**Background**

A maker of wafer sorters and small equipment front ends needs a dual-arm wafer transfer robot: a lift, a rotation and two independent arms, each with a hand for one wafer. It hangs in the deck of the machine and exchanges wafers between cassettes and process stations in ordinary clean-room air. With two hands it can take out a finished wafer and set down a fresh one in one visit.

**Goals**

- Handle 200 and 300 mm wafers (up to 0.13 kg) without changing hands, and find which cassette slots are filled.
- Carry 3 kg at the end of each arm, hand included.
- Lift 300 mm at 250 mm/s. Turn through 340° at 270°/s. Move a hand at 1 m/s or more at mid-travel.
- Reach at least 550 mm from the turning axis to the wafer's centre, in a straight line.
- Turn inside a 640 mm circle with a 300 mm wafer on each hand.
- Repeat a wafer's position within ±0.1 mm.
- Keep hold of the wafers and of the lift's height when power fails.

**Constraints**

- The deck has an opening of 284 x 242 mm and four M8 threads on 312 x 252 mm.
- At the lowest position, no more than 240 mm above the deck's top face; never more than 580 mm below it.
- Mass under 40 kg.
- ISO 14644-1 class 4 at the wafer. No loose cables above the deck. Wafers must be drained to earth.
- A separate cabinet holds the servo drivers and supplies 200 V motor power, 24 V and 5 V. The machine supplies vacuum, 80 kPa below the room, through a 6 mm tube.
- 200 robots a year, at a build cost under €15,000 each without the cabinet.

---

**What the loads are**

All arm joints are vertical, so gravity tilts the bearings but doesn't load the arm motors. For the lift I budget 30 kg of moving mass with both payloads. That weighs 294 N, and 3 m/s² adds 90 N. For the rotation I take 0.7 kg m² with both hands drawn in; reaching 4.7 rad/s in 0.2 s needs 0.7 x 4.7 / 0.2 = 16 N m. For an arm I take the 3 kg plus 1.5 kg for its links, at 10 m/s².

**Two arms side by side, under 240 mm**

Two arms stacked on one axis would be simple to picture, but one arm is 84 mm tall from upper arm to forearm lid. This robot stands 213 mm above the deck, so a second storey would bring it to about 297 mm. The shoulders therefore stand side by side, 64 mm each side of the turning axis, and both arms work at the same height with their elbows pointing outwards.

The hands then meet on the centre line, one over the other. The low hand stands on an 18.5 mm drum. The high hand goes round the low wafer on a riser whose inner face is 162 mm from the centre line, 12 mm outside a 300 mm wafer. The wafers lie 14 mm apart, and the hand plates pass with 2 mm between them.

**One motor for each straight line**

A motor at every shoulder, elbow and wrist would make eight motors with the lift and rotation. Motors like those at the shoulders, 82 mm long, also couldn't stand in arms 47 mm tall. The cost limit settles it: each arm has one motor, and toothed belts do the rest. A fixed 56-tooth pulley at the shoulder drives 28 teeth at the elbow; 18 fixed teeth there drive 36 at the wrist. With two equal links of 146 mm the hand stays on a straight line and keeps its heading.

At ±82° the wrist moves 292 x sin 82° = 289 mm each way. The pad is 324 mm in front of it, so the reach is 613 mm. For turning, the wrists draw back about 189 mm; the wafer's front edge and the tips of the mapping fork's fibre heads then both lie about 285 mm from the axis.

**Arm torque and belt pull**

An arm needs 4.5 x 10 x 0.292 = 13 N m at the shoulder. A 100 W servo of 0.32 N m drives a size 17 strain wave gear of 50:1 through a 22:48 belt. The gear's circular spline is its output, which makes the ratio 51. With an assumed gear drag of 0.35 N m, (0.32 x 48/22 x 0.97 - 0.35) x 51 gives 16.7 N m, rated at 16. At 235°/s the hand does 1.2 m/s and the motor 4,360 rpm. A plain belt reduction would have to be far larger for 50:1, and spur gears have play that the ±0.1 mm can't spare.

The elbow sees half the shoulder's torque. At the 34 N m peak the upper belt pulls 17 / 0.0223 = 760 N and bears about 770, so it has almost no margin there: the driver's limit must come down from 34 N m before release. The 13 N m needed pull only about 290 N. I use 5GT belts, 15 and 12 mm wide, because their teeth fill the gaps. Elbow and wrist run on preloaded pairs of 71806 angular contact bearings, and the gears' crossed rollers carry the shoulders.

**Arm motors inside the column**

Motors standing in the shoulder would need 107 mm with their shafts, against its 56 mm, and break the height limit. They hang into the column instead. Two 40 mm motors, 50 mm apart and with 2 mm of belt travel, need a circle of 99 mm, so the column is 106 mm inside and 120 outside.

**Rotation and lift below the deck**

The size 25 strain wave gear has a 29 mm bore, so eight lines can rise through it. A 200 W servo's 0.64 N m becomes 0.74 at the gear's input, less than the 0.8 N m that I assume for its drag at full speed. A 400 W servo of 1.27 N m gives (1.27 x 1.2 x 0.97 - 0.8) x 51 = 34.6 N m, rated at 22 for the gear, against the 16 needed.

The lift needs 384 N. The same motor size on a 5 mm ball screw gives 1.27 x 2π / 0.005 x 0.9 = 1,436 N, with 3,000 rpm at 250 mm/s. That is generous, but one motor size serves both axes. In line with the screw, the 126 mm motor would take the housing from 518 mm to over 640 below the deck; beside it, on a 40:40 belt, it fits. Two size 20 rails on channel posts guide the carriage.

**Hands for two wafer sizes**

Edge grippers would need resetting between 200 and 300 mm. A 22 mm suction pad holds either: 0.08 N/mm² x 380 mm² = 30 N. The blades are bought, 2.5 mm thick, of static-dissipative alumina. Their exposed length keeps the 12 mm hand plate 22 mm behind the edge of a 300 mm wafer. A through-beam fork behind the low hand maps the cassette.

Valves are normally open and sit on check valves, so a blade lets go only while its coil is powered.

**Lines, dirt and charge**

Ten lines cross the lift in a cable chain of 48 mm radius. In the column the motor leads wind a turn and a half to take up the rotation. Suction tubes, mapping cable and bonding wires lie in coils inside the hollow elbow and wrist, so nothing hangs outside. A PTFE ring floating in foam wipes the column, stepped gaps close elbows and wrists, and a fan empties the housing below the deck. Bonding wires bridge each arm's joints, and the faces under blades, bond tags and earth terminals are masked from the anodising.

**Making 200 a year**

Castings would need patterns or dies, and every bearing seat would still have to be milled. So links, shoulder and plates are milled from 6061, with pocket corners rounded for the cutter and floors or lids screwed on so that cavities can be reached. The arms' toothed pulleys are turned 7075 with milled teeth; covers and most brackets are laser-cut 5052. Both arms use the same links, pulleys and bearings. Motors, gears, guides, screw, belts, blades and valves are bought.

**Assembly and service**

The lift drive goes on the bottom plate, then posts, carriage, column and flange. Each upper arm's pulleys and belt are laid in the open on its floor before the shell goes on; the idlers follow through the lid's opening. Eight screws, reached through windows in the fixed pulley, hold the arm to its gear; once that pulley is unclamped from its post too, and the lines are parted under the arm's lid, the arm comes off whole. Its belt is tightened through a lid, the arm motors' belts through plugged holes under the raised shoulder, which must then rest on a prop, not on the brake. Each robot comes with that prop: two aluminium tubes, 30 mm thick and 305 mm long, which stand on the flange against the column, one under each end of the shoulder, with a strap round all three. At the top of the lift the shoulder is 308 mm above the flange. The tubes are slid in upright from its two ends, held by their middles, so that it could drop only 3 mm onto them. It is then let down onto them and the motors' power is cut, before anyone puts the strap on or reaches further under it. The encoders' cell is changed through a hatch below.

**Check against the brief**

- Wafer sizes: provided. Slot mapping: provided, but not out to 550 mm; detection to be tested. The fork's tips reach 289 + 90 = 379 mm from the axis, while the near edge of a 300 mm wafer there is at 400 and of a 200 mm one at 450. A fork for both would outgrow the turning circle. The fork also faces backwards, so the ±170° turn can't bring it within 10° of where the blades point at mid-turn. The buyer is asked: can cassettes stand outside that sector, with that edge within 370 mm?
- 3 kg at each wrist: the motor torques aren't yet shown to suffice. The 13 N m of 16 at the shoulder and 16 of 22 at the rotation rest on estimated inertia and gear drag, and leave out the rotors and wave generators, whose inertia counts by the square of the ratio; it has to be added from the makers' data. Sag and bearing life to be tested.
- Lift 300 mm at 250 mm/s; turn 340° at 270°/s; hand 1.2 m/s against 1: met on paper, with 3,000, 2,750 and 4,360 rpm at the motors.
- Reach 613 mm against 550: met. Turning circle 571 mm against 640: met.
- ±0.1 mm, class 4 and resistance to earth: to be tested. The model doesn't yet bare the faces between high hand, riser and wrist, or under the shoulder posts; they must be masked too.
- Cables above the deck: met; they run inside the arms or in grooves under the hands.
- Power failure: met on paper by the valves and the lift's brake; how long the check valves hold a wafer without the machine's vacuum is to be tested. The brake is on the motor, so a broken lift belt would let the carriage down: holding the height then is missed. That came with the short housing and can't stay: before release the ball screw needs a spring-applied brake of its own, and a sensor that cuts the brake's current if the belt breaks. Under the ball nut at its lowest, 53 mm of the screw are free, in a space 65 mm across. Still to be worked out are a brake that fits there, its seat on the screw, its mounting, a way past it for the ball nut's screws, and the sensor with its lines. The model doesn't have this brake or its sensor, nor the loose prop for the raised shoulder.
- Deck opening and threads: met; with connectors and screw heads the housing needs 279 x 239 mm of the 284 x 242, and the flange's holes are on 312 x 252. 213 mm above, of 240, and 518 below, of 580: met.
- Supplies: met; the 6 mm vacuum inlet and both connectors are on one panel.
- Mass: budgeted at 30 kg; the pieces add up to about 34 of the 40 allowed, without the screw's brake. Met by estimate, to be weighed.
- Cost: not costed, so the €15,000 isn't shown; bought parts, machining and assembly have to be priced. Four motors, shared arm parts and no casting tools serve it.

Other weak spots: the forearm belt jumps at about 42 N sideways on the pad, the blades have no levelling screws, and the 2 mm between the hands depends on careful assembly. All three stay open: a way to check the hand's heading after a knock must be worked out, the blade seats need levelling screws or shims, and the arms' tolerances and sag must be summed against the 2 mm.

design.py (build123d, millimetres) builds the pieces and their assembly, and ends with product, the parts list, where each made piece names the folder of its shop programs. Its other words: bodies: what moves as one, the first standing still; joins: how the copies of a body hold; joints: a tree, each at 0 in the pose drawn; stops: copies that meet at the end of a range; couples: gears, screws, belts and cables; cables: drawn only; order: each copy with the way it comes from, and how far; show: about six seconds of the product at work; stands: false if it is held, hung or bolted down; mounted: what a wall, door or bench holds; yearly: how many are made in a year; spec: the ratings, loads, sizes and flows of such a product; drives: what moves each axis; tools: tool points with their payload. Part 1 of 5:

FILE: design.py
"""Dual-arm wafer transfer robot: a lift, a rotation and two belt-coupled straight-line arms with suction blades."""

from functools import cache
from math import acos, atan2, cos, degrees, hypot, pi, radians, sin, sqrt, tan

from build123d import *


def polar(radius, angle, centre=(0, 0)):
    return (centre[0] + radius * cos(radians(angle)), centre[1] + radius * sin(radians(angle)))


def ring(circle, count, start=0, centre=(0, 0)):
    return [polar(circle / 2, start + 360 * k / count, centre) for k in range(count)]


def both_y(*points):
    return [(x, side * y) for x, y in points for side in (1, -1)]


def corners(dx, dy, centre=(0, 0)):
    return [(centre[0] + a * dx / 2, centre[1] + b * dy / 2) for a in (1, -1) for b in (1, -1)]


# ---- Standards
PITCH = {2: 0.4, 2.5: 0.45, 3: 0.5, 4: 0.7, 5: 0.8, 6: 1, 12: 1.75}
TAP_DRILL = {2: 1.6, 2.5: 2.05, 3: 2.5, 4: 3.3, 5: 4.2, 6: 5, 12: 10.2}
CLEARANCE = {2: 2.4, 2.5: 2.9, 3: 3.4, 4: 4.5, 5: 5.5, 6: 6.6, 8: 9}
COUNTERBORE = {3: 6.5, 4: 8, 5: 9.5, 6: 11, 8: 14}
CAP_HEAD = {2.5: 4.5, 3: 5.5, 4: 7, 5: 8.5, 6: 10}  # ISO 4762
BUTTON_HEAD = {2.5: (4.7, 1.4), 3: (5.7, 1.65), 4: (7.6, 2.2)}  # ISO 7380
WASHER = {4: (4.3, 9, 0.8), 5: (5.3, 10, 1)}  # ISO 7089
SUNK_HEAD = 2.24  # ISO 10642, times the thread
DRILL_POINT = 140
PLAY = 0.06  # of a pilot in its seat
SHEET_PLAY, GLUE_LINE = 0.35, 0.05  # round a laser-cut edge; under a bonded strip
NIP, LABYRINTH = 0.4, 0.4  # left open so that screws press a bearing pair's outer rings, whatever their widths; the gap of a stepped seal
LEAD_IN = 0.4
HTD_3M, GT_5 = dict(pitch=3, line=0.38, back=1.2), dict(pitch=5, line=0.57, back=1.88)  # the motors' belts; the arms' belts, whose teeth fill their gaps
GAP_R, GAP_DEPTH, GAP_TIP_R = 1.5, 1.93, 0.5  # 5GT
DRIVE_BELT_W, DRIVE_PULLEY_W, DRIVE_HUB_H = 9, 10.5, 5.5
KEYS, KEY_L = {12: (4, 2.5), 14: (5, 3)}, 14  # DIN 6885: size and depth in the shaft, by the shaft's diameter

# ---- Axes and pose; an arm's angle counts from folded, positive as it reaches out
LINK, SHOULDER_Y = 146, 64
LOW_ANGLE, HIGH_ANGLE, ARM_SWING = 80.5, -34.5, 82
STROKE, OVERTRAVEL, LIMIT_TRIP, TURN_SWING = 300, 5, 1, 170  # from full speed the lift stops in 2.3 after a limit trips

# ---- Housing
BODY_X, BODY_Y, BODY_CORNER = 254, 236, 21
BASE_T, RIM_H, RIM_W = 8, 8, 6
BASE_POCKETS, BASE_POCKET_DEPTH = [(58, -76, 114, 84), (-96, -40, -18, 45), (-114, 58, -68, 92), (-53, 58, -14, 81)], 4.5
COVER_T, COVER_BEND, COVER_GAP, COVER_HOLE = 1.2, 1.5, 0.3, 3.2
COVER_BREAK = 0.3  # on the cut edges outside
FLANGE_X, FLANGE_Y, FLANGE_T, FLANGE_CORNER, FLANGE_Z = 340, 278, 16, 9, 518
MOUNT_X, MOUNT_Y, JACK_OFFSET = 312, 252, 17
LIFTING_EYES = [(MOUNT_X / 2, 0), (-MOUNT_X / 2, 0)]
SEAM_X, SEAM_Z = 3.2, [28 + 156.5 * k for k in range(4)]
SKIRT_SCREW_Y, SKIRT_SCREW_Z = 69, 12
POST_W, POST_DEPTH, POST_WALL, POST_H = 100, 32, 8, FLANGE_Z - BASE_T  # channel
POST_BACK = BODY_Y / 2 - COVER_T
POST_SCREWS = [(side * x, y) for x, y in ((18, 4), (46, 10), (46, 27.5)) for side in (1, -1)]  # from the post's back
POST_DOWEL, POST_WINDOW, POST_WINDOWS = (32, 4), (26, 116), [(x, z) for x in (-27, 27) for z in (122, 253, 384)]
SWITCH_PANEL_X, SWITCH_PANEL_W, SWITCH_PANEL_L, SWITCH_PANEL_T = -91, 38, 220, 2
SWITCH_W, SWITCH_L, SWITCH_Y, SWITCH_COLLAR = 24, 29, 85, 4
SWITCH_PANEL_SCREWS = corners(30, 212)
SEAL_OD, SEAL_H, FOAM_OD, SEAL_RETAINER_OD, SEAL_RETAINER_T = 130, 6, 140, 160, 3
SEAL_SCREWS, FOAM_SQUEEZE = ring(150, 6, 30), 2  # the foam is 7 wide in a gap of 5
PANEL_Y0, PANEL_Y1, PANEL_H, PANEL_FOOT, PANEL_T = -62, 32, 50, 25, 2
PANEL_X = -BODY_X / 2 + COVER_T + COVER_GAP
PANEL_SCREWS = [(-108, -52), (-108, 22)]
EARTH_POINTS = {"supply": (-106, -92, 0), "rear cover": (-66, 103, 90), "front cover": (66, 103, -90), "flange": (78, -100, 90), "carriage": (-46, -77, 50)}  # on the bottom plate, with each terminal's turn
FLANGE_EARTH, COVER_EARTH, EARTH_SPOT = (76, -110), (80, 80), (11, 0.3)  # x and y; x and z in the far wall; diameter and depth of a bare spot face
POWER_AT, SIGNAL_AT, INLET_AT = (-42, 32), (8, 24), (21, 42)  # y and z on the panel
POWER_SCREWS, SIGNAL_SCREWS = corners(23, 23, POWER_AT), [(SIGNAL_AT[0] + side * 16.65, SIGNAL_AT[1]) for side in (1, -1)]
FAN_AT, FAN_SIZE, FAN_H = (20, 32), 60, 15
FAN_SCREWS = corners(50, 50, FAN_AT)
MANIFOLD_AT, MANIFOLD_X, MANIFOLD_Y, MANIFOLD_H = (26, -30), 40, 52, 14
MANIFOLD_SCREWS, VALVE_Y, VALVE_SCREWS, VALVE_SIZE, VALVE_H, CHECK_VALVE_H = [(0, 22), (0, -22)], 8.5, [(-13, 0), (13, 0)], (36, 15), 15, 10
BOARD_AT, BOARD_X, BOARD_Y, BOARD_T, BOARD_LIFT = (-57, 2), 80, 108, 1.6, 6
BOARD_SCREWS = corners(71, 99)
CELL_AT, CELL_SCREWS = (-76, -81), both_y((0, 21))
HATCH_X, HATCH_Y, HATCH_T, HATCH_OPENING, HATCH_SCREWS = 44, 56, 3, (22, 53), [(-16.5, 0), (16.5, 0)]
SOCKETS = {"harness": (-29, 6), "fan": (31, 36), "high encoder": (31, 19), "low valve": (31, -2), "high valve": (31, -15), "lift encoder": (31, -33), "low encoder": (14, 38), "turn encoder": (14, 19),
           "mapper": (14, 2), "lower limit": (14, -12), "upper limit": (14, -26), "low switch": (14, -40), "high switch": (2, -40), "cell": (-7, -47)}

# ---- Lift
RAIL_W, RAIL_H, RAIL_L, RAIL_Z, RAIL_SEAT, GUIDE_H = 20, 17.5, 480, 18, 7.5, 30  # size 20 guide
RAIL_HOLES = [30 + 60 * k for k in range(8)]
BLOCK_W, BLOCK_L, BLOCK_Z, BLOCK_HOLES = 44, 77.5, (66, 145), corners(32, 36)
SENSOR_X, SENSOR_SCREWS, SENSOR_SLOT, SENSOR_H, SENSOR_GAP = -35, (-6, 6), 1.5, 8, 3
FLAG_Z, FLAG_T, FLAG_LEG, FLAG_SCREW_Z = (41, 170), 1, 9.5, (60, 150)
SENSOR_Z = (FLAG_Z[0] - LIMIT_TRIP, FLAG_Z[1] + STROKE + LIMIT_TRIP)
CHEEK_W, CHEEK_T, CHEEK_Z = 60, 10, 23  # its foot meets the bumper 4 below the guide blocks
CHEEK_OUT = POST_BACK - RAIL_SEAT - GUIDE_H
CHEEK_SCREWS, CHEEK_DOWEL = (-22, 0, 22), 11
CARRIAGE_Z, CARRIAGE_T, CARRIAGE_BACK, CARRIAGE_FRONT = 182, 14, -118, 68
CARRIAGE_EARTHS = [(60, 34, 0), (34, 61, -90)]  # under the plate, with each terminal's turn: from the chain, and to the shoulder
BUMPER_D, TOP_BUMPERS = 20, [(50, 68), (-50, -68)]
FOOT_BUMPER_H, TOP_BUMPER_H = CHEEK_Z - OVERTRAVEL - BASE_T, FLANGE_Z - STROKE - OVERTRAVEL - CARRIAGE_Z - CARRIAGE_T
FOOT_BUMPERS = both_y((0, CHEEK_OUT - CHEEK_T / 2))
SCREW_AT, SCREW_D, SCREW_LEAD, SCREW_JOURNAL, SCREW_END = (85, 65), 20, 5, 15, 12
LIFT_TEETH, LIFT_CENTRES, LIFT_BELT_Z = 40, 112.5, 12
LIFT_MOTOR_AT = (SCREW_AT[0], SCREW_AT[1] - LIFT_CENTRES)
STAND_W, STAND_Y0, STAND_Y1, STAND_H, STAND_T, STAND_LEG, STAND_BOSS = 60, -90, 97, 34, 10, 9, 15
BELT_TAKE_UP = 2  # each way, of the lift and turn motors in their slots
STAND_SCREWS = [(SCREW_AT[0] + x, y) for x in (-20, 20) for y in (STAND_Y0 + STAND_LEG / 2, STAND_Y1 - STAND_LEG / 2)]
STAND_DOWELS = [(SCREW_AT[0], y) for y in (STAND_Y0 + STAND_LEG / 2, STAND_Y1 - STAND_LEG / 2)]
SUPPORT_PILOT, SUPPORT_FLANGE_T, SUPPORT_PILOT_H, SUPPORT_SCREWS = 40, 15, 17, ring(50, 4, 45)  # FK15
NUT_SCREWS = [polar(23.5, a) for a in (45, 90, 135, 225, 270, 315)]  # 2005 nut, DIN 69051
TOP_BLOCK_X, TOP_BLOCK_Y, TOP_BLOCK_T, TOP_SEAT, TOP_BLOCK_SCREWS = 40, 52, 13, 11, corners(26, 38)
END_WASHER_D, END_WASHER_T = 20, 3

# ---- Cable chain; each pair is the fixed leg's, then the moving leg's
CHAIN_X, CHAIN_W, CHAIN_H, CHAIN_WALL, CHAIN_R, CHAIN_PLATE_T = 96, 50, 15, 3, 48, 3  # the radius is 9.6 diameters of a motor cable
CHAIN_Y = [POST_DEPTH - POST_BACK + CHAIN_PLATE_T + CHAIN_H / 2 + legs for legs in (0, 2 * CHAIN_R)]
CHAIN_END_Z, CHAIN_BRACKET_L, CHAIN_SCREW_X = (270, 120), 30, (-12, 12)
CHAIN_BEND_Z = CHAIN_END_Z[0] + CHAIN_BRACKET_L + OVERTRAVEL / 2
CHAIN_GUIDE_SCREWS, HANGER_SCREW_X = [(POST_W / 2 - POST_WALL / 2, z) for z in (262, 438)], (78, 94)
COMB_L, COMB_T, COMB_DROP, LINE_GRIP, COMB_SCREWS, LINE_GAP = 56, 10, 13, 0.2, (-24.5, 24.5), 0.6
LINES = {"earth": 2.4, "mapper": 2, "low tube": 3, "high tube": 3, "turn encoder": 4, "low encoder": 4, "high encoder": 4, "turn power": 5, "low power": 5, "high power": 5}  # diameters, side by side
LINE_X = {name: sum(list(LINES.values())[:k]) + (d - sum(LINES.values())) / 2 + LINE_GAP * (k - (len(LINES) - 1) / 2) for k, (name, d) in enumerate(LINES.items())}

# ---- Guard and clips, which keep the lines from all that moves
GUARD_X0, GUARD_X1, GUARD_Y, GUARD_TOP, GUARD_T, GUARD_FOOT, GUARD_NOTCH = -44, 33, -59, 122, 3, 24, 12  # it stands between the lines and the near cheek, on a foot each side of the bumper
GUARD_SCREWS, GUARD_FOOT_W, GUARD_COMB = [(-23, -76), (23, -76)], 20, (22, 92)
POWER_CLIP_AT, LIFT_CLIP_AT, EARTH_CLIP_AT = (-38, 91), (0, 45), (-38, 106)  # x and z on the guard
BOARD_CLIP_AT, FAR_CLIP_AT, FLOOR_CLIP_LIFT = (-5, -8), (-61, 63), 25
POST_CLIP_Y, POST_CLIP_Z, LEAD_HOLE_Y, LEAD_HOLE_UP = 25, [80 + 123 * k for k in range(4)], 13, 22  # outside both flanges of a post; a limit sensor's lead comes out to them through a hole above it
LINE_BUSH, CLIP_T = (7, 8, 10), 1
# Each clip's screw, and the diameters of the lines that it closes on, from the screw outward
CLIPS = {"Power clip": (3, (5, 5, 5)), "Lift clip": (3, (4, 6.5)), "Board clip": (3, (4, 4, 4, 2)), "Far clip": (3, (3, 3)), "Near clip": (3, (3, 3, 2)), "Earth clip": (3, (2.4,)),
         "Turn clip": (4, (4, 5)), "Lead clip": (4, (4, 5)), "Line clip": (3, (3, 2)), "Tube clip": (3, (3,))}

# ---- Servos and gears
SERVO_100 = dict(size=40, length=82, flange=5, pilot=30, circle=46, holes=2, shaft=8, out=25)
SERVO_400 = dict(size=60, length=86, flange=7, pilot=50, circle=70, holes=4, shaft=14, out=30)
SERVO_BRAKED = dict(SERVO_400, length=126)
GEAR_17 = dict(output=64, pilot=45, output_circle=54, flange=80, flange_circle=74, drop=10, flange_t=15, cover=62, cover_t=4, shaft=25, bore=19, length=47, screw=3)
GEAR_25 = dict(output=90, pilot=60, output_circle=77, flange=110, flange_circle=102, drop=14, flange_t=18, cover=84, cover_t=8, shaft=38, bore=29, length=60, screw=4)
GEAR_PILOT_H, GEAR_SCREWS = 4, 8
GEAR_PIN_PLAY, GEAR_PIN_DEPTH = 0.1, 5  # each gear is ordered with this pin hole: its pilot centres the link, the pin only clocks it, and the screws carry the torque

# ---- Rotation
TURN_MOTOR_TEETH, TURN_TEETH, TURN_CENTRES, TURN_RATIO, TURN_BELT_Z = 40, 48, 78, 50, 145
SADDLE_X, SADDLE_Y, SADDLE_Z, SADDLE_T, SADDLE_LEG = 64, 92, 136, 7, 10
SADDLE_SCREWS, TURN_CLIP_AT, TURN_CLIP_DROP = corners(36, 82), (-38, 56), 80
FOOT_Z, FOOT_D, FOOT_T, FOOT_SPIGOT_H = 198, 133, 10, 3
COLUMN_OD, COLUMN_ID, COLUMN_PILOT, COLUMN_SCREWS = 120, 106, 106.6, ring(113, 6)
COLUMN_DOWEL, COLUMN_FOOT_SCREWS, COLUMN_FOOT_DOWEL = polar(56.5, 150), ring(113, 6, 30), polar(56.5, 120)
# Past either end of its range the column's pin meets a lever between two urethane pads. The 8 J of a full-speed overrun squeeze one by a quarter, in 10 degrees of the column and 11.4 of the lever, at about 100 N m
TURN_STOP_R, TURN_STOP_D, STOP_DEPTH = 58.5, 8, 5.3
LEVER_PIVOT, LEVER_PIN, LEVER_L, LEVER_W, LEVER_T, LEVER_PLAY, LEVER_SWING = (-108, 0), 6, 52, 12, 10, 0.3, 15  # the swing for which its pocket has room, each way
STOP_PAD_X, STOP_PAD_L, STOP_PAD_W, STOP_PAD_T, STOP_PAD_ROOM = -81, 24, 22, 8, 31  # a pad bulges along the lever and upward; squeezed, it fills 80 % of its room
STOP_COVER, STOP_COVER_T, STOP_COVER_SCREWS = [(-116, 18), (-84, 37), (-68, 37)], 3, both_y((LEVER_PIVOT[0], 14), (-78, 33))
SLEEVE_OD, SLEEVE_ID, SLEEVE_FLANGE, SLEEVE_L, SLEEVE_SCREWS = 27, 23, 46, 76, ring(37, 3)

# ---- Shoulder
SHOULDER_Z, SHOULDER_H, SHOULDER_R, EDGE = 542, 56, 65, 1.5
SHOULDER_WALL, SHOULDER_DECK, FLOOR_T, FLOOR_R, COLUMN_RECESS = 4, 10, 10, 62.9, 1.5
SHOULDER_SCREWS = both_y((59.5, SHOULDER_Y), (-59.5, SHOULDER_Y), (0, SHOULDER_Y + 59.5))
SHOULDER_DOWELS = [polar(58.5, side * 90 + 45, (0, side * SHOULDER_Y)) for side in (-1, 1)]  # they line the gears in the shell up with the posts in the floor
DOWEL_DEPTH, DOWEL_SLOT_W, DOWEL_SLOT = 6, 4.02, 0.5  # in the floor; the far dowel has a slot, with this room each way along the line between the two
SHOULDER_EARTH = (69, 50)  # radius and angle on the floor
ARM_MOTOR_X, ARM_MOTOR_Y, ARM_MOTOR_TEETH, ARM_INPUT_TEETH, ARM_RATIO, ARM_BELT_Z = 25, -0.7, 22, 48, 50, 559
BRIDGE_T, BRIDGE_Z, BRIDGE_TAKE_UP, BRIDGE_SCREWS, BRIDGE_HOOK, ACCESS_D = 5, 552.5, 2, both_y((55, 38)), (47, -48), 10  # the high arm's; the low arm's is turned half round
LEAD_CLIP_AT, LEAD_CLIP_DROP = (21, -25), 100
POST_D, POST_BORE, POST_FOOT_D, POST_FOOT_T, POST_WEB_D, POST_WEB_T, POST_ROOT_R = 18, 8, 54, 5, 38, 1.5, 1.5
POST_FOOT_R, POST_BOND_ANGLE = 23, 225
POST_FOOT_SCREWS, POST_FOOT_DOWEL = [polar(POST_FOOT_R, 36 * k - 90) for k in range(6)], polar(POST_FOOT_R, -POST_BOND_ANGLE)
TUBE_SLOT, COIL_BORE, LINE_Y = 7, 24, 8.4  # the lines run side by side, into a coil of radius LINE_Y at elbow and wrist
TUBE_BESIDE, CABLE_BESIDE, BOND_BESIDE, BOND_D = 1.3, -1.2, -2.8, 1  # suction tube, mapper cable and bonding wire
ARM_STOP_R, ARM_STOP_D, ARM_STOP_DEPTH, ARM_BUFFER_D, ARM_BUFFER_ANGLE = 47, 8, 6, 15, ARM_SWING + 15  # the pin meets a buffer one degree beyond the range
ARM_STOP_L, ARM_STOP_OUT = 14, 7  # the pin's length, and how far it stands out under the arm

# ---- Upper arm
UPPER_Z, UPPER_H, UPPER_R, UPPER_KINK, ELBOW_R = 600, 47, 55, 58, 39
UPPER_WALL, UPPER_DECK, UPPER_RIM, ARM_FLOOR_T, ARM_PAD_T, ARM_BOSS_T = 4, 6, 1.3, 3.5, 7.5, 12.5
ARM_FLOOR_SCREWS = both_y(polar(49.8, 150), (0, 49.8), (60, 49.2), (128, 37.2), polar(33.8, 50, (LINK, 0)))
CAP_D, CAP_T, CAP_SCREWS = 72, 2, ring(64, 4, 45)
ARM_LID_X, ARM_LID_L, ARM_LID_W, ARM_LID_T, ARM_LID_SCREWS = 73, 64, 80, 1.5, corners(54, 70)
CAP_OPENING, ARM_LID_OPENING = 68, (45, 72)  # for the timing pin; for the idlers and their box spanner
SHOULDER_TEETH, ELBOW_TEETH, UPPER_BELT_W, UPPER_BELT_Z, UPPER_IDLER = 56, 28, 15, 14.2, (79, 22.1)
PULLEY_BEARING, PULLEY_WEB, PULLEY_RIM_R = (25, 37, 7), (13, 19), 39  # 6805
PULLEY_WINDOW_D, RIGGING_HOLE = 16, (-31.5, 0)
PULLEY_HUB_D, PULLEY_HUB_TOP, TAPER, TAPER_D, TAPER_L, TAPER_DRAW, TAPER_FLANGE_T = 37, 25, 1 / 5, 22.4, 10.5, 1, 3  # the cone's diameter at the hub's top, its length in the hub, and the room to draw it in
TAPER_SCREWS, TAPER_JACKS, TAPER_SLIT = ring(30, 6, 30), ring(30, 2, 120), 3
LINE_CLIP_AT, BOND_SPACER_AT, LINE_CLIP_LIFT = *both_y((55, 7.8)), 27
UPPER_WAY = [(71, 0), (90, 0), (114, LINE_Y), (LINK, LINE_Y)]  # the lines' groove, under the belt and between its idlers
ARM_BEARING, ELBOW_BEARING_Z, ELBOW_SPACER_H, RETAINER_SUNK = (30, 42, 7), 31.5, 6, 1.5  # 71806, at elbow and wrist
ELBOW_FOOT_D, ELBOW_FOOT_Z, ELBOW_FOOT_T, ELBOW_FOOT_SCREWS, ELBOW_FOOT_DOWELS = 54, 6, 6, ring(42, 6), [polar(21, 30), polar(21, 270)]
ELBOW_POST_BORE, ELBOW_SHAFT_BORE, CHANNEL_H = 14, 35, 3.5
COLLAR_D, COLLAR_STEP, COLLAR_SCREWS, COLLAR_DOWEL = 58, 1.3, ring(48, 6, 30), polar(24, 180)
IDLER_D, IDLER_BORE, IDLER_MARGIN, ECCENTRIC_THROW, ECCENTRIC_HEAD, ECCENTRIC_D, ECCENTRIC_FLATS = 21, 12, 3, 2, 3.5, 16, 14

# ---- Forearm and wrist
FORE_Z, FORE_H, FORE_LID_T = 655, 29, 4
FORE_WALL, FORE_FLOOR = 3, 4
FORE_LID_SCREWS = [(-36, 0), (LINK + 36, 0), *both_y((31, 35.5), (98, 35.5), (117, 35.5))]
NOTCH_D, NOTCH_DEPTH = 7, 2
ELBOW_POST_TEETH, WRIST_TEETH, FORE_BELT_W, FORE_TEETH_W, FORE_BELT_Z, FORE_IDLER = 18, 36, 12, 12.7, 8.2, (48, 23.8)
FORE_PAD, FORE_LID_POCKET, TROUGH_W, TROUGH_X, FORE_BOND = 7, 1.5, 11, (22, 108), (95, -10)
FORE_PAD_END, TROUGH_STEP = 59, (44, 0)  # where the thick floor of the elbow end stops, and where the trough sinks into it
TROUGH_WAY = [(0, 0), (65, 0), (100, LINE_Y), (LINK, LINE_Y)]
WRIST_BEARING_Z, STUB_FOOT_D, STUB_SUNK, STUB_SCREWS = 14, 52, 1, ring(42, 6)
HUB_D, HUB_STEP, HUB_SCREWS, HUB_DOWEL = 55, 1, [polar(24.25, a) for a in (50, 170, 230, 350)], polar(24.25, 290)
NUT_H, NUT_D, NUT_SLOT_W, NUT_SLOT_DEPTH = 5, 37, 3, 1.5

# ---- Hands; the blades point along -x
HAND_Z, WRIST_R, DRUM_H, HAND_T, HAND_W, HAND_FRONT = 686.5, 33, 18.5, 12, 46, -152
WRIST_CAP_D, WRIST_CAP_T, WRIST_CAP_SCREWS = 64, 1.5, ring(58, 3, 15)
WRIST_POCKET_D, WRIST_FLOOR, WRIST_BORE = 48, 4, 38.5
WRIST_BOND, WRIST_BOND_DEPTH = (27, 320), 4  # radius and angle of the bonding wire's ledge under the cap
HIGH_WRIST_T, RISER_H, RISER_X0, RISER_X1, RISER_Y0, RISER_Y1, RISER_CORNER = 13, 19.5, -82, -33, 98, 119, 8
RISER_SCREWS, RISER_HOLE = [(-77.5, 114.5), (-77.5, 102.5), (-48, 114.5), (-38, 102.5)], (-62, 108.5)
RISER_DOWELS = [(-77.5, 108.5), (-39, 109.5)]
SPARE_THREADS = [(-39, side * 4.5 - SHOULDER_Y) for side in (1, -1)]  # for a second mapper
TUBE_GROOVE_W, TUBE_GROOVE_DEPTH, TUBE_COVER_W = 3.3, 4.6, 9  # for a 3 mm tube
ROOT_L, ROOT_W, ROOT_SCREWS, CLAMP_T = 50, 40, corners(40, 30, (25, 0)), 2
BLADE_L, BLADE_W, BLADE_T, PAD_D, PAD_DEPTH = 190, 36, 2.5, 22, 0.4
PORT_X, STRIP_T, STRIP_BREAK, PAD_LAND = 25, 0.5, 0.2, (28, 0.3)
DIAGONAL = WRIST_R * sqrt(2) - SHOULDER_Y  # x + y along the low hand's rear edge, from the blade's centre line
MAPPER_LID_T, TONGUE_T, TONGUE_X, TONGUE_Y, EAR_T = 1.5, 4.5, -58, -6, 5.5
MAPPER_W, BAR_X0, BAR_X1, BAR_Y, EAR_X, EAR_W = 56, 41, 68, 64, 81, 10
MAPPER_LID_SCREWS, TONGUE_SCREWS = [(-54, 8), (8, -19), *both_y((50, -58), (63.5, 21))], [(-46, 15), (-32, 1)]
AMPLIFIER_AT = (20, 8)

ADD, CUT = Mode.ADD, Mode.SUBTRACT
FLIP = Rot(180, 0, 0)


# ---------------------------------------------------------------- sketches and features

def outline(*points):
    """A polygon; a third number rounds that corner."""
    area = sum(a[0] * b[1] - b[0] * a[1] for a, b in zip(points, points[1:] + points[:1]))
    with BuildSketch() as sketch:
        Polygon(*[p[:2] for p in (points if area > 0 else points[::-1])], align=None)
        for x, y, radius in (p for p in points if len(p) == 3):
            fillet(sketch.vertices().sort_by_distance((x, y, 0))[0], radius)
    return sketch.sketch


def octagon(length, width, corner, radius=None):
    x, y = length / 2, width / 2
    half = [(x, corner - y), (x, y - corner), (x - corner, y), (corner - x, y)]
    return outline(*[(side * a, side * b, *([radius] if radius else [])) for side in (1, -1) for a, b in half])


def sharp_corners(sketch):
    """The vertices at which two edges meet at an angle."""
    found = []
    for vertex in sketch.vertices():
        ways = [edge.tangent_at(end) for edge in sketch.edges() for end in (0, 1) if (edge.position_at(end) - Vector(vertex)).length < 1e-4]
        if len(ways) == 2 and abs(ways[0].dot(ways[1])) < 0.999:
            found.append(vertex)
    return found


def tangent_point(point, centre, radius, side):
    reach = hypot(point[0] - centre[0], point[1] - centre[1])
    return polar(radius, degrees(atan2(point[1] - centre[1], point[0] - centre[0]) + side * acos(radius / reach)), centre)


def groove(points, width, bend=12):
    """A round-ended groove along a line with rounded turns."""
    with BuildSketch() as sketch:
        if len(points) == 2:
            (x0, y0), (x1, y1) = points
            SlotCenterPoint(((x0 + x1) / 2, (y0 + y1) / 2), (x1, y1), width)
        else:
            with BuildLine() as line:
                FilletPolyline(*points, radius=bend)
            SlotArc(line.wire(), width)
    return sketch.sketch


def arc_groove(centre, radius, middle, swing, width):
    with BuildSketch() as sketch:
        with BuildLine() as line:
            CenterArc(centre, radius, middle - swing, 2 * swing)
        SlotArc(line.edge(), width)
    return sketch.sketch


def prism(sketch, z0, z1, mode=ADD):
    extrude(Pos(0, 0, z0) * sketch, amount=z1 - z0, dir=(0, 0, 1), mode=mode)


def chamfered(profile):
    """The corners (r, z) of a turned profile; a third number chamfers that corner."""
    out = []
    for before, here, after in zip(profile[-1:] + profile[:-1], profile, profile[1:] + profile[:1]):
        if len(here) == 2:
            out.append(here)
        for other in (before, after) if len(here) == 3 else ():
            share = here[2] / hypot(other[0] - here[0], other[1] - here[1])
            out.append((here[0] + share * (other[0] - here[0]), here[1] + share * (other[1] - here[1])))
    return out


def turned(profile, mode=ADD):
    revolve(Plane.XZ * outline(*chamfered(profile)), Axis.Z, mode=mode)


def tube(bore, outside, z0, z1, edge=0):
    lead = (edge,) if edge else ()
    return [(bore / 2, z0, *(lead if bore else ())), (outside / 2, z0, *lead), (outside / 2, z1, *lead), (bore / 2, z1, *(lead if bore else ()))]


@cache
def drill_body(steps):
    return Solid.revolve(Face(Wire.make_polygon([(r, 0, -depth) for r, depth in ((0, 0), *steps)])), 360, Axis.Z)


class Bore(BasePartObject):
    """A hole down from each location, by its (radius, depth) steps."""

    def __init__(self, *steps):
        super().__init__(drill_body(steps), mode=CUT)


def drill_end(d, depth):
    return (d / 2, depth), (0, depth + d / 2 / tan(radians(DRILL_POINT / 2)))


def plain_hole(d, depth):
    Bore((d / 2, 0), (d / 2, depth), (0, depth))


def clearance_hole(size, depth):
    plain_hole(CLEARANCE[size], depth)


def counterbored_hole(size, depth, sunk):
    Bore((COUNTERBORE[size] / 2, 0), (COUNTERBORE[size] / 2, sunk), (CLEARANCE[size] / 2, sunk), (CLEARANCE[size] / 2, depth), (0, depth))


def countersunk_hole(size, depth):
    head, shank = SUNK_HEAD * size / 2, CLEARANCE[size] / 2
    Bore((head, 0), (shank, head - shank), (shank, depth), (0, depth))


def blind_thread(size, depth):
    Bore((size / 2, 0), (size / 2, depth), (TAP_DRILL[size] / 2, depth), *drill_end(TAP_DRILL[size], depth + 2 * PITCH[size]))


def through_thread(size, depth):
    plain_hole(size, depth)


def dowel_hole(size, depth, press=False, through=False):
    d = size - 0.02 if press else size + 0.02
    if through:
        plain_hole(d, depth)
    else:
        Bore((d / 2, 0), (d / 2, depth), (size / 2 - 0.05, depth), *drill_end(size - 0.1, depth + 0.6))


def down(points, z):
    """Places on a face that looks up."""
    return [Pos(x, y, z) for x, y in points]


def up(points, z):
    """Places on a face that looks down."""
    return [Pos(x, y, z) * FLIP for x, y in points]


def moved(points, by):
    return [(x + by[0], y + by[1]) for x, y in points]


def slots(points, width, reach, z0, z1):
    """A slot at each point, from reach before it to reach beyond."""
    for x, y in points:
        prism(groove([(x - reach[0], y - reach[1]), (x + reach[0], y + reach[1])], width), z0, z1, CUT)


def tip_radius(teeth, belt=GT_5):
    return teeth * belt["pitch"] / (2 * pi) - belt["line"]


def tooth_gap(teeth):
    """Of a 5GT gap on +x: the x of its root arc's centre, and the angle at which the tip radii beside it have theirs."""
    root, tip = tip_radius(teeth) - GAP_DEPTH + GAP_R, tip_radius(teeth) - GAP_TIP_R
    return root, degrees(acos((root ** 2 + tip ** 2 - (GAP_R + GAP_TIP_R) ** 2) / (2 * root * tip)))


def cut_teeth(teeth, z0, z1):
    tip, (root, half), pitch = tip_radius(teeth), tooth_gap(teeth), 360 / teeth
    with BuildSketch() as gaps:
        Circle(tip + 1)
        with BuildLine():
            for angle in (k * pitch for k in range(teeth)):
                centre, lands = Vector(polar(root, angle)), [polar(tip, angle + side * half) for side in (-1, 1)]
                flanks = [centre + (Vector(polar(tip - GAP_TIP_R, angle + side * half)) - centre) * GAP_R / (GAP_R + GAP_TIP_R) for side in (-1, 1)]
                RadiusArc(lands[0], flanks[0], -GAP_TIP_R)
                ThreePointArc(flanks[0], polar(root - GAP_R, angle), flanks[1])
                RadiusArc(flanks[1], lands[1], -GAP_TIP_R)
                RadiusArc(lands[1], polar(tip, angle + pitch - half), -tip)
        make_face(mode=CUT)
    prism(gaps.sketch, z0, z1, CUT)


def earth_point(thickness, blind=False):
    """An M4 thread in a spot face that is masked from the anodising."""
    blind_thread(4, thickness) if blind else through_thread(4, thickness)
    plain_hole(*EARTH_SPOT)


def gear_screws(gear, which):
    return ring(gear[which + "_circle"], GEAR_SCREWS, 180 / GEAR_SCREWS)


def gear_dowel(gear):
    return (gear["output_circle"] / 2, 0)


def servo_screws(servo, centre=(0, 0)):
    return ring(servo["circle"], servo["holes"], 45, centre)


# The two posts stand back to back with the covers' seams; each is drawn with its back at y = 0
POSTS = [Pos(0, -POST_BACK, BASE_T), Pos(0, POST_BACK, BASE_T) * Rot(0, 0, 180)]
POST_SCREWS_XY = [(side * x, side * (y - POST_BACK)) for side in (1, -1) for x, y in POST_SCREWS]
POST_DOWELS_XY = [(side * POST_DOWEL[0], side * (POST_DOWEL[1] - POST_BACK)) for side in (1, -1)]
CHEEK_Y = CHEEK_OUT - CHEEK_T / 2
CHEEK_SCREWS_XY = both_y(*[(x, CHEEK_Y) for x in CHEEK_SCREWS])
CHEEK_DOWELS_XY = [(-CHEEK_DOWEL, CHEEK_Y)]  # only the far cheek is dowelled; the near one is tightened where its rail puts it
TURN_MOTOR_AT = (-TURN_CENTRES, 0)
FLANGE_TOP = FLANGE_Z + FLANGE_T
COLUMN_Z = FOOT_Z + FOOT_T
COLUMN_L = SHOULDER_Z + COLUMN_RECESS - COLUMN_Z


# ---------------------------------------------------------------- housing

@cache
def make_bottom_plate():
    inset = 2 * COVER_T
    with BuildPart() as part:
        prism(octagon(BODY_X, BODY_Y, BODY_CORNER, 6), 0, BASE_T)
        chamfer(part.edges().group_by(Axis.Z)[0], 1)
        with BuildSketch(Plane.XY.offset(BASE_T)):  # the rim behind the covers
            add(octagon(BODY_X - inset, BODY_Y - inset, BODY_CORNER, 4))
            add(octagon(BODY_X - inset - 2 * RIM_W, BODY_Y - inset - 2 * RIM_W, BODY_CORNER - 4, 9), mode=CUT)
            Rectangle(POST_W + 8, BODY_Y, mode=CUT)
            with Locations((-BODY_X / 2, (PANEL_Y0 + PANEL_Y1) / 2)):
                Rectangle(30, PANEL_Y1 - PANEL_Y0 + 2, mode=CUT)
        extrude(amount=RIM_H)
        with Locations(*up(POST_SCREWS_XY + STAND_SCREWS, 0)):
            counterbored_hole(4, BASE_T, 4.4)
        with Locations(*down(POST_DOWELS_XY + STAND_DOWELS, BASE_T)):
            dowel_hole(4, BASE_T, through=True)
        with BuildSketch(Plane.XY.offset(BASE_T)):  # lightening
            for x0, y0, x1, y1 in BASE_POCKETS:
                with Locations(((x0 + x1) / 2, (y0 + y1) / 2)):
                    RectangleRounded(x1 - x0, y1 - y0, 10.5)
        extrude(amount=-BASE_POCKET_DEPTH, mode=CUT)
        for size, radius, depth in (((HATCH_X + 2 * SHEET_PLAY, HATCH_Y + 2 * SHEET_PLAY), 3.2, HATCH_T), (HATCH_OPENING, 3.2, BASE_T)):  # for the cell's hatch
            with BuildSketch():
                with Locations(CELL_AT):
                    RectangleRounded(*size, radius)
            extrude(amount=depth, mode=CUT)
        with Locations(*up(moved(HATCH_SCREWS, CELL_AT), HATCH_T)):
            through_thread(3, BASE_T - HATCH_T)
        with Locations(*down(FAN_SCREWS + PANEL_SCREWS + GUARD_SCREWS + moved(MANIFOLD_SCREWS, MANIFOLD_AT), BASE_T)):
            through_thread(4, BASE_T)
        with Locations(*down([point[:2] for point in EARTH_POINTS.values()], BASE_T)):
            earth_point(BASE_T)
        with Locations(*down(moved(BOARD_SCREWS, BOARD_AT) + [BOARD_CLIP_AT, FAR_CLIP_AT], BASE_T)):
            through_thread(3, BASE_T)
        with Locations(*down(FOOT_BUMPERS, BASE_T)):
            through_thread(5, BASE_T)
        with Locations(*down(ring(30, 10, 0, FAN_AT) + ring(48, 16, 0, FAN_AT), BASE_T)):  # exhaust
            plain_hole(7, BASE_T)
        with Locations(*skirt_screws(COVER_T)):
            through_thread(2.5, RIM_W)
    return part.part


def skirt_screws(inset):
    return [Pos(side * (BODY_X / 2 - inset), y, SKIRT_SCREW_Z) * Rot(0, side * 90, 0) for side in (1, -1) for y in (SKIRT_SCREW_Y, -SKIRT_SCREW_Y)]


@cache
def make_flange():
    mounts = corners(MOUNT_X, MOUNT_Y)
    jacks = corners(MOUNT_X - 2 * JACK_OFFSET, MOUNT_Y) + corners(MOUNT_X, MOUNT_Y - 2 * JACK_OFFSET)
    with BuildPart() as part:
        prism(octagon(FLANGE_X, FLANGE_Y, FLANGE_CORNER), 0, FLANGE_T)
        chamfer(part.edges().group_by(Axis.Z)[-1], 1)
        with Locations(*up([(0, 0)], 0)):  # seats of the column seal
            plain_hole(COLUMN_OD + 2, FLANGE_T)
            plain_hole(FOAM_OD, SEAL_RETAINER_T + SEAL_H)
            plain_hole(SEAL_RETAINER_OD + 2 * SHEET_PLAY, SEAL_RETAINER_T)
        with BuildSketch(Plane.XY.offset(FLANGE_T)):
            with Locations((SWITCH_PANEL_X, 0)):
                RectangleRounded(SWITCH_PANEL_W + 2 * SHEET_PLAY, SWITCH_PANEL_L + 2 * SHEET_PLAY, 2.2)
        extrude(amount=-SWITCH_PANEL_T, mode=CUT)
        for grow, depth in ((4.4, SWITCH_PANEL_T + SWITCH_COLLAR), (0.6, FLANGE_T)):
            with BuildSketch(Plane.XY.offset(FLANGE_T)):
                with Locations(*both_y((SWITCH_PANEL_X, SWITCH_Y))):
                    RectangleRounded(SWITCH_W + grow, SWITCH_L + grow, 3.2)
            extrude(amount=-depth, mode=CUT)
        with BuildSketch():  # lightening inside the housing
            add(outline((58, -104), (102, -104), (120, -86), (120, 32), (58, 32)))
            far = SWITCH_Y - SWITCH_L / 2 - 7
            add(outline((-58, -far), (-120, -far), (-120, far), (-58, far)))
            Circle(SEAL_RETAINER_OD / 2 + 5, mode=CUT)
            offset(amount=-8.5)
            offset(amount=8.5)
        extrude(amount=FLANGE_T - 6, mode=CUT)
        with BuildSketch():  # and under the overhangs
            with Locations(*corners(296, 112)):
                RectangleRounded(36, 84, 8.5)
        extrude(amount=FLANGE_T - 6, mode=CUT)
        with Locations(*down(mounts, FLANGE_T)):
            counterbored_hole(8, FLANGE_T, 8.6)
        with Locations(*down(jacks, FLANGE_T)):
            through_thread(6, FLANGE_T)
        with Locations(*down(LIFTING_EYES, FLANGE_T)):
            through_thread(12, FLANGE_T)
        with Locations(*up([FLANGE_EARTH], 0)):
            earth_point(9, blind=True)
        with Locations(*down(POST_SCREWS_XY + moved(TOP_BLOCK_SCREWS, SCREW_AT), FLANGE_T)):
            counterbored_hole(4, FLANGE_T, 4.4)
        with Locations(*down(moved(SWITCH_PANEL_SCREWS, (SWITCH_PANEL_X, 0)), FLANGE_T - SWITCH_PANEL_T)):
            blind_thread(2.5, 7)
        with Locations(*up(SEAL_SCREWS, SEAL_RETAINER_T)):
            blind_thread(3, 6)
        with Locations(*up(POST_DOWELS_XY, 0)):
            dowel_hole(4, 6)
    return part.part


def on_flange(side, y, heights):
    """On the outer face of a post's flange."""
    return [Pos(side * POST_W / 2, y, z - BASE_T) * Rot(0, side * 90, 0) * Rot(0, 0, 180) for z in heights]


POST_CLIP_SCREWS = [on_flange(side, POST_CLIP_Y, POST_CLIP_Z) for side in (-1, 1)]
LEAD_HOLES = on_flange(-1, LEAD_HOLE_Y, [z + LEAD_HOLE_UP for z in SENSOR_Z])


@cache
def make_post():
    on_web = lambda x, z, y: Pos(x, y, z - BASE_T) * Rot(-90, 0, 0)
    with BuildPart() as part:
        with BuildSketch():
            Rectangle(POST_W, POST_DEPTH, align=(Align.CENTER, Align.MIN))
            with Locations((0, POST_WALL)):
                Rectangle(POST_W - 2 * POST_WALL, POST_DEPTH, align=(Align.CENTER, Align.MIN), mode=CUT)
        extrude(amount=POST_H)
        with Locations((0, RAIL_SEAT, 0)):
            Box(RAIL_W + 0.1, POST_WALL, POST_H, align=(Align.CENTER, Align.MIN, Align.MIN), mode=CUT)
        with BuildSketch(Plane.XZ):
            with Locations(*POST_WINDOWS):
                RectangleRounded(*POST_WINDOW, 7)
        extrude(amount=-POST_WALL, mode=CUT)
        with Locations(*[on_web(0, RAIL_Z + z, RAIL_SEAT) for z in RAIL_HOLES]):
            through_thread(5, RAIL_SEAT)
        with Locations(*[on_web(side * SEAM_X, z, RAIL_SEAT) for z in SEAM_Z for side in (1, -1)]):
            through_thread(2.5, RAIL_SEAT)
        with Locations(*[on_web(SENSOR_X, z + dz, POST_WALL) for z in SENSOR_Z for dz in SENSOR_SCREWS], *POST_CLIP_SCREWS[0], *POST_CLIP_SCREWS[1]):
            through_thread(3, POST_WALL)
        with Locations(*LEAD_HOLES):
            plain_hole(LINE_BUSH[1], POST_WALL)
        with Locations(*down(POST_SCREWS, POST_H), *up(POST_SCREWS, 0), *[on_web(x, z, POST_DEPTH) for x, z in CHAIN_GUIDE_SCREWS]):
            blind_thread(4, 10)
        with Locations(*down([POST_DOWEL], POST_H), *up([POST_DOWEL], 0)):
            dowel_hole(4, 7, press=True)
    return part.part


COVER_Z0, COVER_Z1 = BASE_T + COVER_GAP, FLANGE_Z - COVER_GAP
EARTH_STUD = 3.94
COVER_WINDOW = (PANEL_Y0 + 2, PANEL_Y1 - 2, 14.5, BASE_T + PANEL_H - 6)


def earth_stud(side):
    """On a cover's outer face, looking in."""
    return Pos(COVER_EARTH[0], side * BODY_Y / 2, COVER_EARTH[1]) * Rot(side * 90, 0, 0)


def cover_shell(part, stud_side):
    """The half of the housing on +x."""
    x, y, slant = BODY_X / 2, BODY_Y / 2, COVER_T * tan(radians(22.5))
    outside = [(COVER_GAP, -y), (x - BODY_CORNER, -y), (x, BODY_CORNER - y)]
    inside = [(COVER_GAP, COVER_T - y), (x - BODY_CORNER - slant, COVER_T - y), (x - COVER_T, BODY_CORNER - y + slant)]
    loop = lambda half, radius: [half[0], *[(*p, radius) for p in half[1:] + [(a, -b) for a, b in half[:0:-1]]], (half[0][0], -half[0][1])]
    prism(outline(*loop(outside, COVER_BEND + COVER_T), *loop(inside, COVER_BEND)[::-1]), COVER_Z0, COVER_Z1)
    skin = Wire.make_polygon([(*p[:2], 0) for p in loop(outside, 0)], close=False)
    cut = [*part.edges().filter_by(Axis.Z).group_by(Axis.X)[0], *part.edges().group_by(Axis.Z)[0], *part.edges().group_by(Axis.Z)[-1]]
    chamfer([edge for edge in cut if skin.distance_to(((edge @ 0.5).X, (edge @ 0.5).Y, 0)) < COVER_T / 3], COVER_BREAK)
    with Locations(*seam_screws()[: 2 * len(SEAM_Z)], *skirt_screws(0)[:2]):
        plain_hole(COVER_HOLE, COVER_T)
    with Locations(earth_stud(stud_side) * FLIP):  # the paint is masked round it inside
        plain_hole(EARTH_STUD, COVER_T)


def seam_screws():
    return [Pos(half * SEAM_X, side * BODY_Y / 2, z) * Rot(-side * 90, 0, 0) for half in (1, -1) for side in (1, -1) for z in SEAM_Z]


@cache
def make_front_cover():
    with BuildPart() as part:
        cover_shell(part, 1)
    return part.part


@cache
def make_rear_cover():
    y0, y1, z0, z1 = COVER_WINDOW
    with BuildPart() as part:
        cover_shell(part, -1)
        with BuildSketch(Plane.YZ.offset(BODY_X / 2)):  # window for the connectors
            with Locations((-(y0 + y1) / 2, (z0 + z1) / 2)):
                RectangleRounded(y1 - y0, z1 - z0, 3)
        extrude(amount=-COVER_T, mode=CUT)
        chamfer(part.faces().sort_by(Axis.X)[-1].inner_wires().sort_by(SortBy.LENGTH)[-1].edges(), COVER_BREAK)
    return part.part


def on_panel(points, x=PANEL_X):
    return [Pos(x, y, z) * Rot(0, -90, 0) for y, z in points]


POWER_HOLE, SIGNAL_HOLE, INLET_HOLE = 22.5, (27.5, 11.5), 10.3


@cache
def make_connector_panel():
    x, z, t = PANEL_X, BASE_T, PANEL_T
    with BuildPart() as part:
        section = outline((x, z, 2 * t), (x + PANEL_FOOT, z), (x + PANEL_FOOT, z + t), (x + t, z + t, t), (x + t, z + PANEL_H), (x, z + PANEL_H))
        extrude(Plane.XZ.offset(-PANEL_Y1) * section, amount=PANEL_Y1 - PANEL_Y0, dir=(0, -1, 0))
        with BuildSketch(Plane.YZ.offset(x)):
            with Locations(POWER_AT):
                Circle(POWER_HOLE / 2)
            with Locations(SIGNAL_AT):
                RectangleRounded(*SIGNAL_HOLE, 2)
            with Locations(INLET_AT):
                Circle(INLET_HOLE / 2)
        extrude(amount=t, mode=CUT)
        with Locations(*on_panel(POWER_SCREWS + SIGNAL_SCREWS)):
            clearance_hole(3, t)
        with Locations(*down(PANEL_SCREWS, z + t)):
            clearance_hole(4, t)
    return part.part


def on_guard(points):
    """On the side away from the cheek; the y of each place points down."""
    return [Pos(x, GUARD_Y, z) * Rot(-90, 0, 0) for x, z in points]


GUARD_THREADS = on_guard([POWER_CLIP_AT, LIFT_CLIP_AT, EARTH_CLIP_AT, *moved([(0, z) for z in COMB_SCREWS], GUARD_COMB)])


@cache
def make_line_guard():
    y, z, t = GUARD_Y, BASE_T, GUARD_T
    with BuildPart() as part:
        with Locations((GUARD_X0, y, z + GUARD_NOTCH)):
            Box(GUARD_X1 - GUARD_X0, t, GUARD_TOP - z - GUARD_NOTCH, align=(Align.MIN, Align.MAX, Align.MIN))
        foot = outline((y, z, 2 * t), (y - GUARD_FOOT, z), (y - GUARD_FOOT, z + t), (y - t, z + t, t), (y - t, z + GUARD_NOTCH), (y, z + GUARD_NOTCH))
        for x, _ in GUARD_SCREWS:
            extrude(Plane.YZ.offset(x - GUARD_FOOT_W / 2) * foot, amount=GUARD_FOOT_W, dir=(1, 0, 0))
        with Locations(*down(GUARD_SCREWS, z + t)):
            clearance_hole(4, t)
        with Locations(*GUARD_THREADS):
            through_thread(3, t)
    return part.part


@cache
def make_switch_panel():
    with BuildPart() as part:
        with BuildSketch():
            RectangleRounded(SWITCH_PANEL_W, SWITCH_PANEL_L, 2.2)
            with Locations(*both_y((0, SWITCH_Y))):
                RectangleRounded(SWITCH_W + 1, SWITCH_L + 1, 1, mode=CUT)
        extrude(amount=SWITCH_PANEL_T)
        with Locations(*down(SWITCH_PANEL_SCREWS, SWITCH_PANEL_T)):
            countersunk_hole(2.5, SWITCH_PANEL_T)
    return part.part


SEAL_RING = tube(COLUMN_OD + 0.2, SEAL_OD, 0, SEAL_H - 0.2, 0.6)


@cache
def make_seal_ring():
    with BuildPart() as part:
        turned(SEAL_RING)
    return part.part

@cache
def make_foam_ring():  # at its free size
    with BuildPart() as part:
        turned(tube(SEAL_OD - 2 * FOAM_SQUEEZE, FOAM_OD, 0, SEAL_H))
    return part.part


@cache
def make_seal_retainer():
    with BuildPart() as part:
        turned(tube(COLUMN_OD + 3, SEAL_RETAINER_OD, 0, SEAL_RETAINER_T))
        with Locations(*down(SEAL_SCREWS, SEAL_RETAINER_T)):
            countersunk_hole(3, SEAL_RETAINER_T)
    return part.part


@cache
def make_cell_hatch():
    with BuildPart() as part:
        with BuildSketch():
            RectangleRounded(HATCH_X, HATCH_Y, 3.2)
        extrude(amount=HATCH_T)
        with Locations(*down(HATCH_SCREWS, HATCH_T)):
            countersunk_hole(3, HATCH_T)
        with Locations(*down(CELL_SCREWS, HATCH_T)):
            through_thread(3, HATCH_T)
    return part.part


@cache
def make_junction_board():
    with BuildPart() as part:
        with BuildSketch():
            Rectangle(BOARD_X, BOARD_Y)
            with Locations(*BOARD_SCREWS):
                Circle(1.6, mode=CUT)
        extrude(amount=BOARD_T)
    return part.part


# ---------------------------------------------------------------- lift

@cache
def make_lift_stand():
    with BuildPart() as part:
        with Locations((SCREW_AT[0], (STAND_Y0 + STAND_Y1) / 2, 0)):
            Box(STAND_W, STAND_Y1 - STAND_Y0, STAND_H, align=(Align.CENTER, Align.CENTER, Align.MIN))
            Box(STAND_W, STAND_Y1 - STAND_Y0 - 2 * STAND_LEG, STAND_H - STAND_T, align=(Align.CENTER, Align.CENTER, Align.MIN), mode=CUT)
        with Locations((SCREW_AT[0], STAND_Y1, STAND_H)):
            Box(STAND_W, STAND_W, STAND_BOSS, align=(Align.CENTER, Align.MAX, Align.MIN))
        with Locations((*SCREW_AT, STAND_H + STAND_BOSS)):
            plain_hole(SUPPORT_PILOT + PLAY, STAND_T + STAND_BOSS)
        slots([LIFT_MOTOR_AT], SERVO_BRAKED["pilot"] + PLAY, (0, BELT_TAKE_UP), STAND_H - 4, STAND_H)
        slots([LIFT_MOTOR_AT], 44, (0, BELT_TAKE_UP), 0, STAND_H)
        slots(servo_screws(SERVO_BRAKED, LIFT_MOTOR_AT), CLEARANCE[4], (0, BELT_TAKE_UP), 0, STAND_H)
        with Locations(*down(moved(SUPPORT_SCREWS, SCREW_AT), STAND_H + STAND_BOSS)):
            blind_thread(5, 12.5)
        with Locations(*up(STAND_SCREWS, 0)):
            blind_thread(4, 10)
        with Locations(*up(STAND_DOWELS, 0)):
            dowel_hole(4, 7, press=True)
    return part.part


@cache
def make_top_block():
    with BuildPart() as part:
        with BuildSketch():
            RectangleRounded(TOP_BLOCK_X, TOP_BLOCK_Y, 5)
        extrude(amount=TOP_BLOCK_T)
        with Locations((0, 0, TOP_BLOCK_T)):  # seat of a 6002, which floats 1 each way
            plain_hole(32, TOP_SEAT)
            plain_hole(28, TOP_BLOCK_T)
        with Locations(*down(TOP_BLOCK_SCREWS, TOP_BLOCK_T)):
            through_thread(4, TOP_BLOCK_T)
    return part.part


def block_screws(y):
    """On the cheek's inner face; the cheek is drawn as the one at -y, with its outer face at y = 0."""
    return [Pos(x, y, z + dz - CHEEK_Z) * Rot(-90, 0, 0) for z in BLOCK_Z for x, dz in BLOCK_HOLES]


def flag_screws(x):
    return [Pos(x - CHEEK_W / 2, CHEEK_T / 2, z - CHEEK_Z) * Rot(0, -90, 0) for z in FLAG_SCREW_Z]


@cache
def make_cheek():
    height = CARRIAGE_Z - CHEEK_Z
    with BuildPart() as part:
        Box(CHEEK_W, CHEEK_T, height, align=(Align.CENTER, Align.MIN, Align.MIN))
        with Locations(*block_screws(CHEEK_T)):
            counterbored_hole(5, CHEEK_T, 5)
        with Locations(*down([(x, CHEEK_T / 2) for x in CHEEK_SCREWS], height)):
            blind_thread(5, 9)
        with Locations((CHEEK_DOWEL, CHEEK_T / 2, height)):
            dowel_hole(4, 7, press=True)
        with Locations(*flag_screws(0)):
            blind_thread(3, 6)
    return part.part


FLAG_X, FLAG_Y0, FLAG_Y1 = -CHEEK_W / 2, POST_WALL + SENSOR_H + SENSOR_GAP - POST_BACK + CHEEK_OUT, CHEEK_T - 0.5


@cache
def make_limit_flag():
    """The steel that both limit sensors see; it is drawn on the cheek."""
    x, y, t = FLAG_X, FLAG_Y0, FLAG_T
    with BuildPart() as part:
        prism(outline((x, FLAG_Y1), (x, y, 2 * t), (x - FLAG_LEG, y), (x - FLAG_LEG, y + t), (x - t, y + t, t), (x - t, FLAG_Y1)), *[z - CHEEK_Z for z in FLAG_Z])
        with Locations(*flag_screws(-t)):
            clearance_hole(3, t)
    return part.part


HANGER_Y = CHAIN_Y[1] + CHAIN_H / 2 + CHAIN_PLATE_T


def hanger_screws(y):
    return [Pos(x, y, CARRIAGE_T / 2) * Rot(90, 0, 0) for x in HANGER_SCREW_X]


@cache
def make_carriage_plate():
    back, wing, ear, (sx, sy) = CARRIAGE_BACK, CHEEK_OUT - 0.5, TOP_BUMPERS[1][0] - BUMPER_D / 2, SCREW_AT
    with BuildPart() as part:
        prism(outline((back, -SADDLE_Y / 2, 3), (ear, -SADDLE_Y / 2, 10), (ear, -wing, 10), (CHEEK_W / 2 + 2, -wing, 3), (CARRIAGE_FRONT, -30, 10), (CARRIAGE_FRONT, HANGER_Y, 3),
                      (sx + 26, HANGER_Y, 3), (sx + 26, sy + 32, 10), (sx - 28, sy + 32, 6), (sx - 28, wing, 5.5), (-CHEEK_W / 2 - 2, wing, 3), (-58, SADDLE_Y / 2, 10), (back, SADDLE_Y / 2, 3)), 0, CARRIAGE_T)
        with Locations(*up([(0, 0)], 0)):
            plain_hole(GEAR_25["flange"] + PLAY, 2)
            plain_hole(GEAR_25["output"] + 2, CARRIAGE_T)
        with Locations((sx, sy, CARRIAGE_T)):
            plain_hole(SCREW_D + 4, CARRIAGE_T)
        with BuildSketch(Plane.XY.offset(CARRIAGE_T)):  # the stop pin's way
            Circle(TURN_STOP_R + TURN_STOP_D / 2 + 0.5)
            Circle(TURN_STOP_R - TURN_STOP_D / 2 - 0.5, mode=CUT)
        extrude(amount=-STOP_DEPTH, mode=CUT)
        with BuildSketch(Plane.XY.offset(CARRIAGE_T)):  # room for the lever's swing and the pads' bulge
            heel, reach = LEVER_W / 2 + 0.7, LEVER_L + 1
            (x, y), mouth = polar(heel, 90 + LEVER_SWING), reach * tan(radians(LEVER_SWING)) + heel / cos(radians(LEVER_SWING))
            with Locations(LEVER_PIVOT):
                Circle(heel)
                add(outline((x, -y), (reach, -mouth, 2.2), (reach, mouth, 2.2), (x, y)))
            with Locations((STOP_PAD_X, 0)):
                RectangleRounded(STOP_PAD_ROOM, LEVER_W + 2 * STOP_PAD_W, 3)
        extrude(amount=-LEVER_T - LEVER_PLAY, mode=CUT)
        with Locations(*up([LEVER_PIVOT], 0)):
            dowel_hole(LEVER_PIN, CARRIAGE_T, press=True, through=True)
        with Locations(*up([point[:2] for point in CARRIAGE_EARTHS], 0)):
            earth_point(9, blind=True)
        with Locations(*up([TURN_CLIP_AT], 0)):
            through_thread(4, CARRIAGE_T)
        with Locations(*down(STOP_COVER_SCREWS, CARRIAGE_T)):
            blind_thread(3, 7)
        with Locations(*hanger_screws(HANGER_Y)):
            blind_thread(4, 8.5)
        with Locations(*up(gear_screws(GEAR_25, "flange"), 2)):
            through_thread(4, CARRIAGE_T - 2)
        with Locations(*down(moved(NUT_SCREWS, SCREW_AT), CARRIAGE_T)):
            through_thread(6, CARRIAGE_T)
        with Locations(*down(TOP_BUMPERS, CARRIAGE_T)):
            through_thread(5, CARRIAGE_T)
        with Locations(*down(CHEEK_SCREWS_XY, CARRIAGE_T)):
            clearance_hole(5, CARRIAGE_T)
        slots(moved(SADDLE_SCREWS, TURN_MOTOR_AT), CLEARANCE[5], (BELT_TAKE_UP, 0), 0, CARRIAGE_T)
        with Locations(*down(CHEEK_DOWELS_XY, CARRIAGE_T)):
            dowel_hole(4, CARRIAGE_T, through=True)
    return part.part


@cache
def make_saddle():
    height = CARRIAGE_Z - SADDLE_Z
    with BuildPart() as part:
        Box(SADDLE_X, SADDLE_Y, height, align=(Align.CENTER, Align.CENTER, Align.MIN))
        with Locations((0, 0, SADDLE_T)):
            Box(SADDLE_X, SADDLE_Y - 2 * SADDLE_LEG, height, align=(Align.CENTER, Align.CENTER, Align.MIN), mode=CUT)
        with Locations(*up([(0, 0)], 0)):
            plain_hole(SERVO_400["pilot"] + PLAY, SADDLE_T)
        with Locations(*up(servo_screws(SERVO_400), 0)):
            through_thread(4, SADDLE_T)
        with Locations(*down(SADDLE_SCREWS, height)):
            blind_thread(5, 12.5)
    return part.part


@cache
def make_stop_lever():
    shoulder = STOP_PAD_X + STOP_PAD_L / 2 + 2
    with BuildPart() as part:
        with BuildSketch():
            add(outline(*[(x, side * y) for side in (1, -1) for x, y in ((LEVER_PIVOT[0], LEVER_W / 2), (shoulder, LEVER_W / 2), (shoulder + 3, TURN_STOP_D / 2), (LEVER_PIVOT[0] + LEVER_L, TURN_STOP_D / 2))[::side]]))
            with Locations(LEVER_PIVOT):
                Circle(LEVER_W / 2)
        extrude(amount=LEVER_T)
        with Locations((*LEVER_PIVOT, LEVER_T)):
            plain_hole(LEVER_PIN + 0.1, LEVER_T)
    return part.part
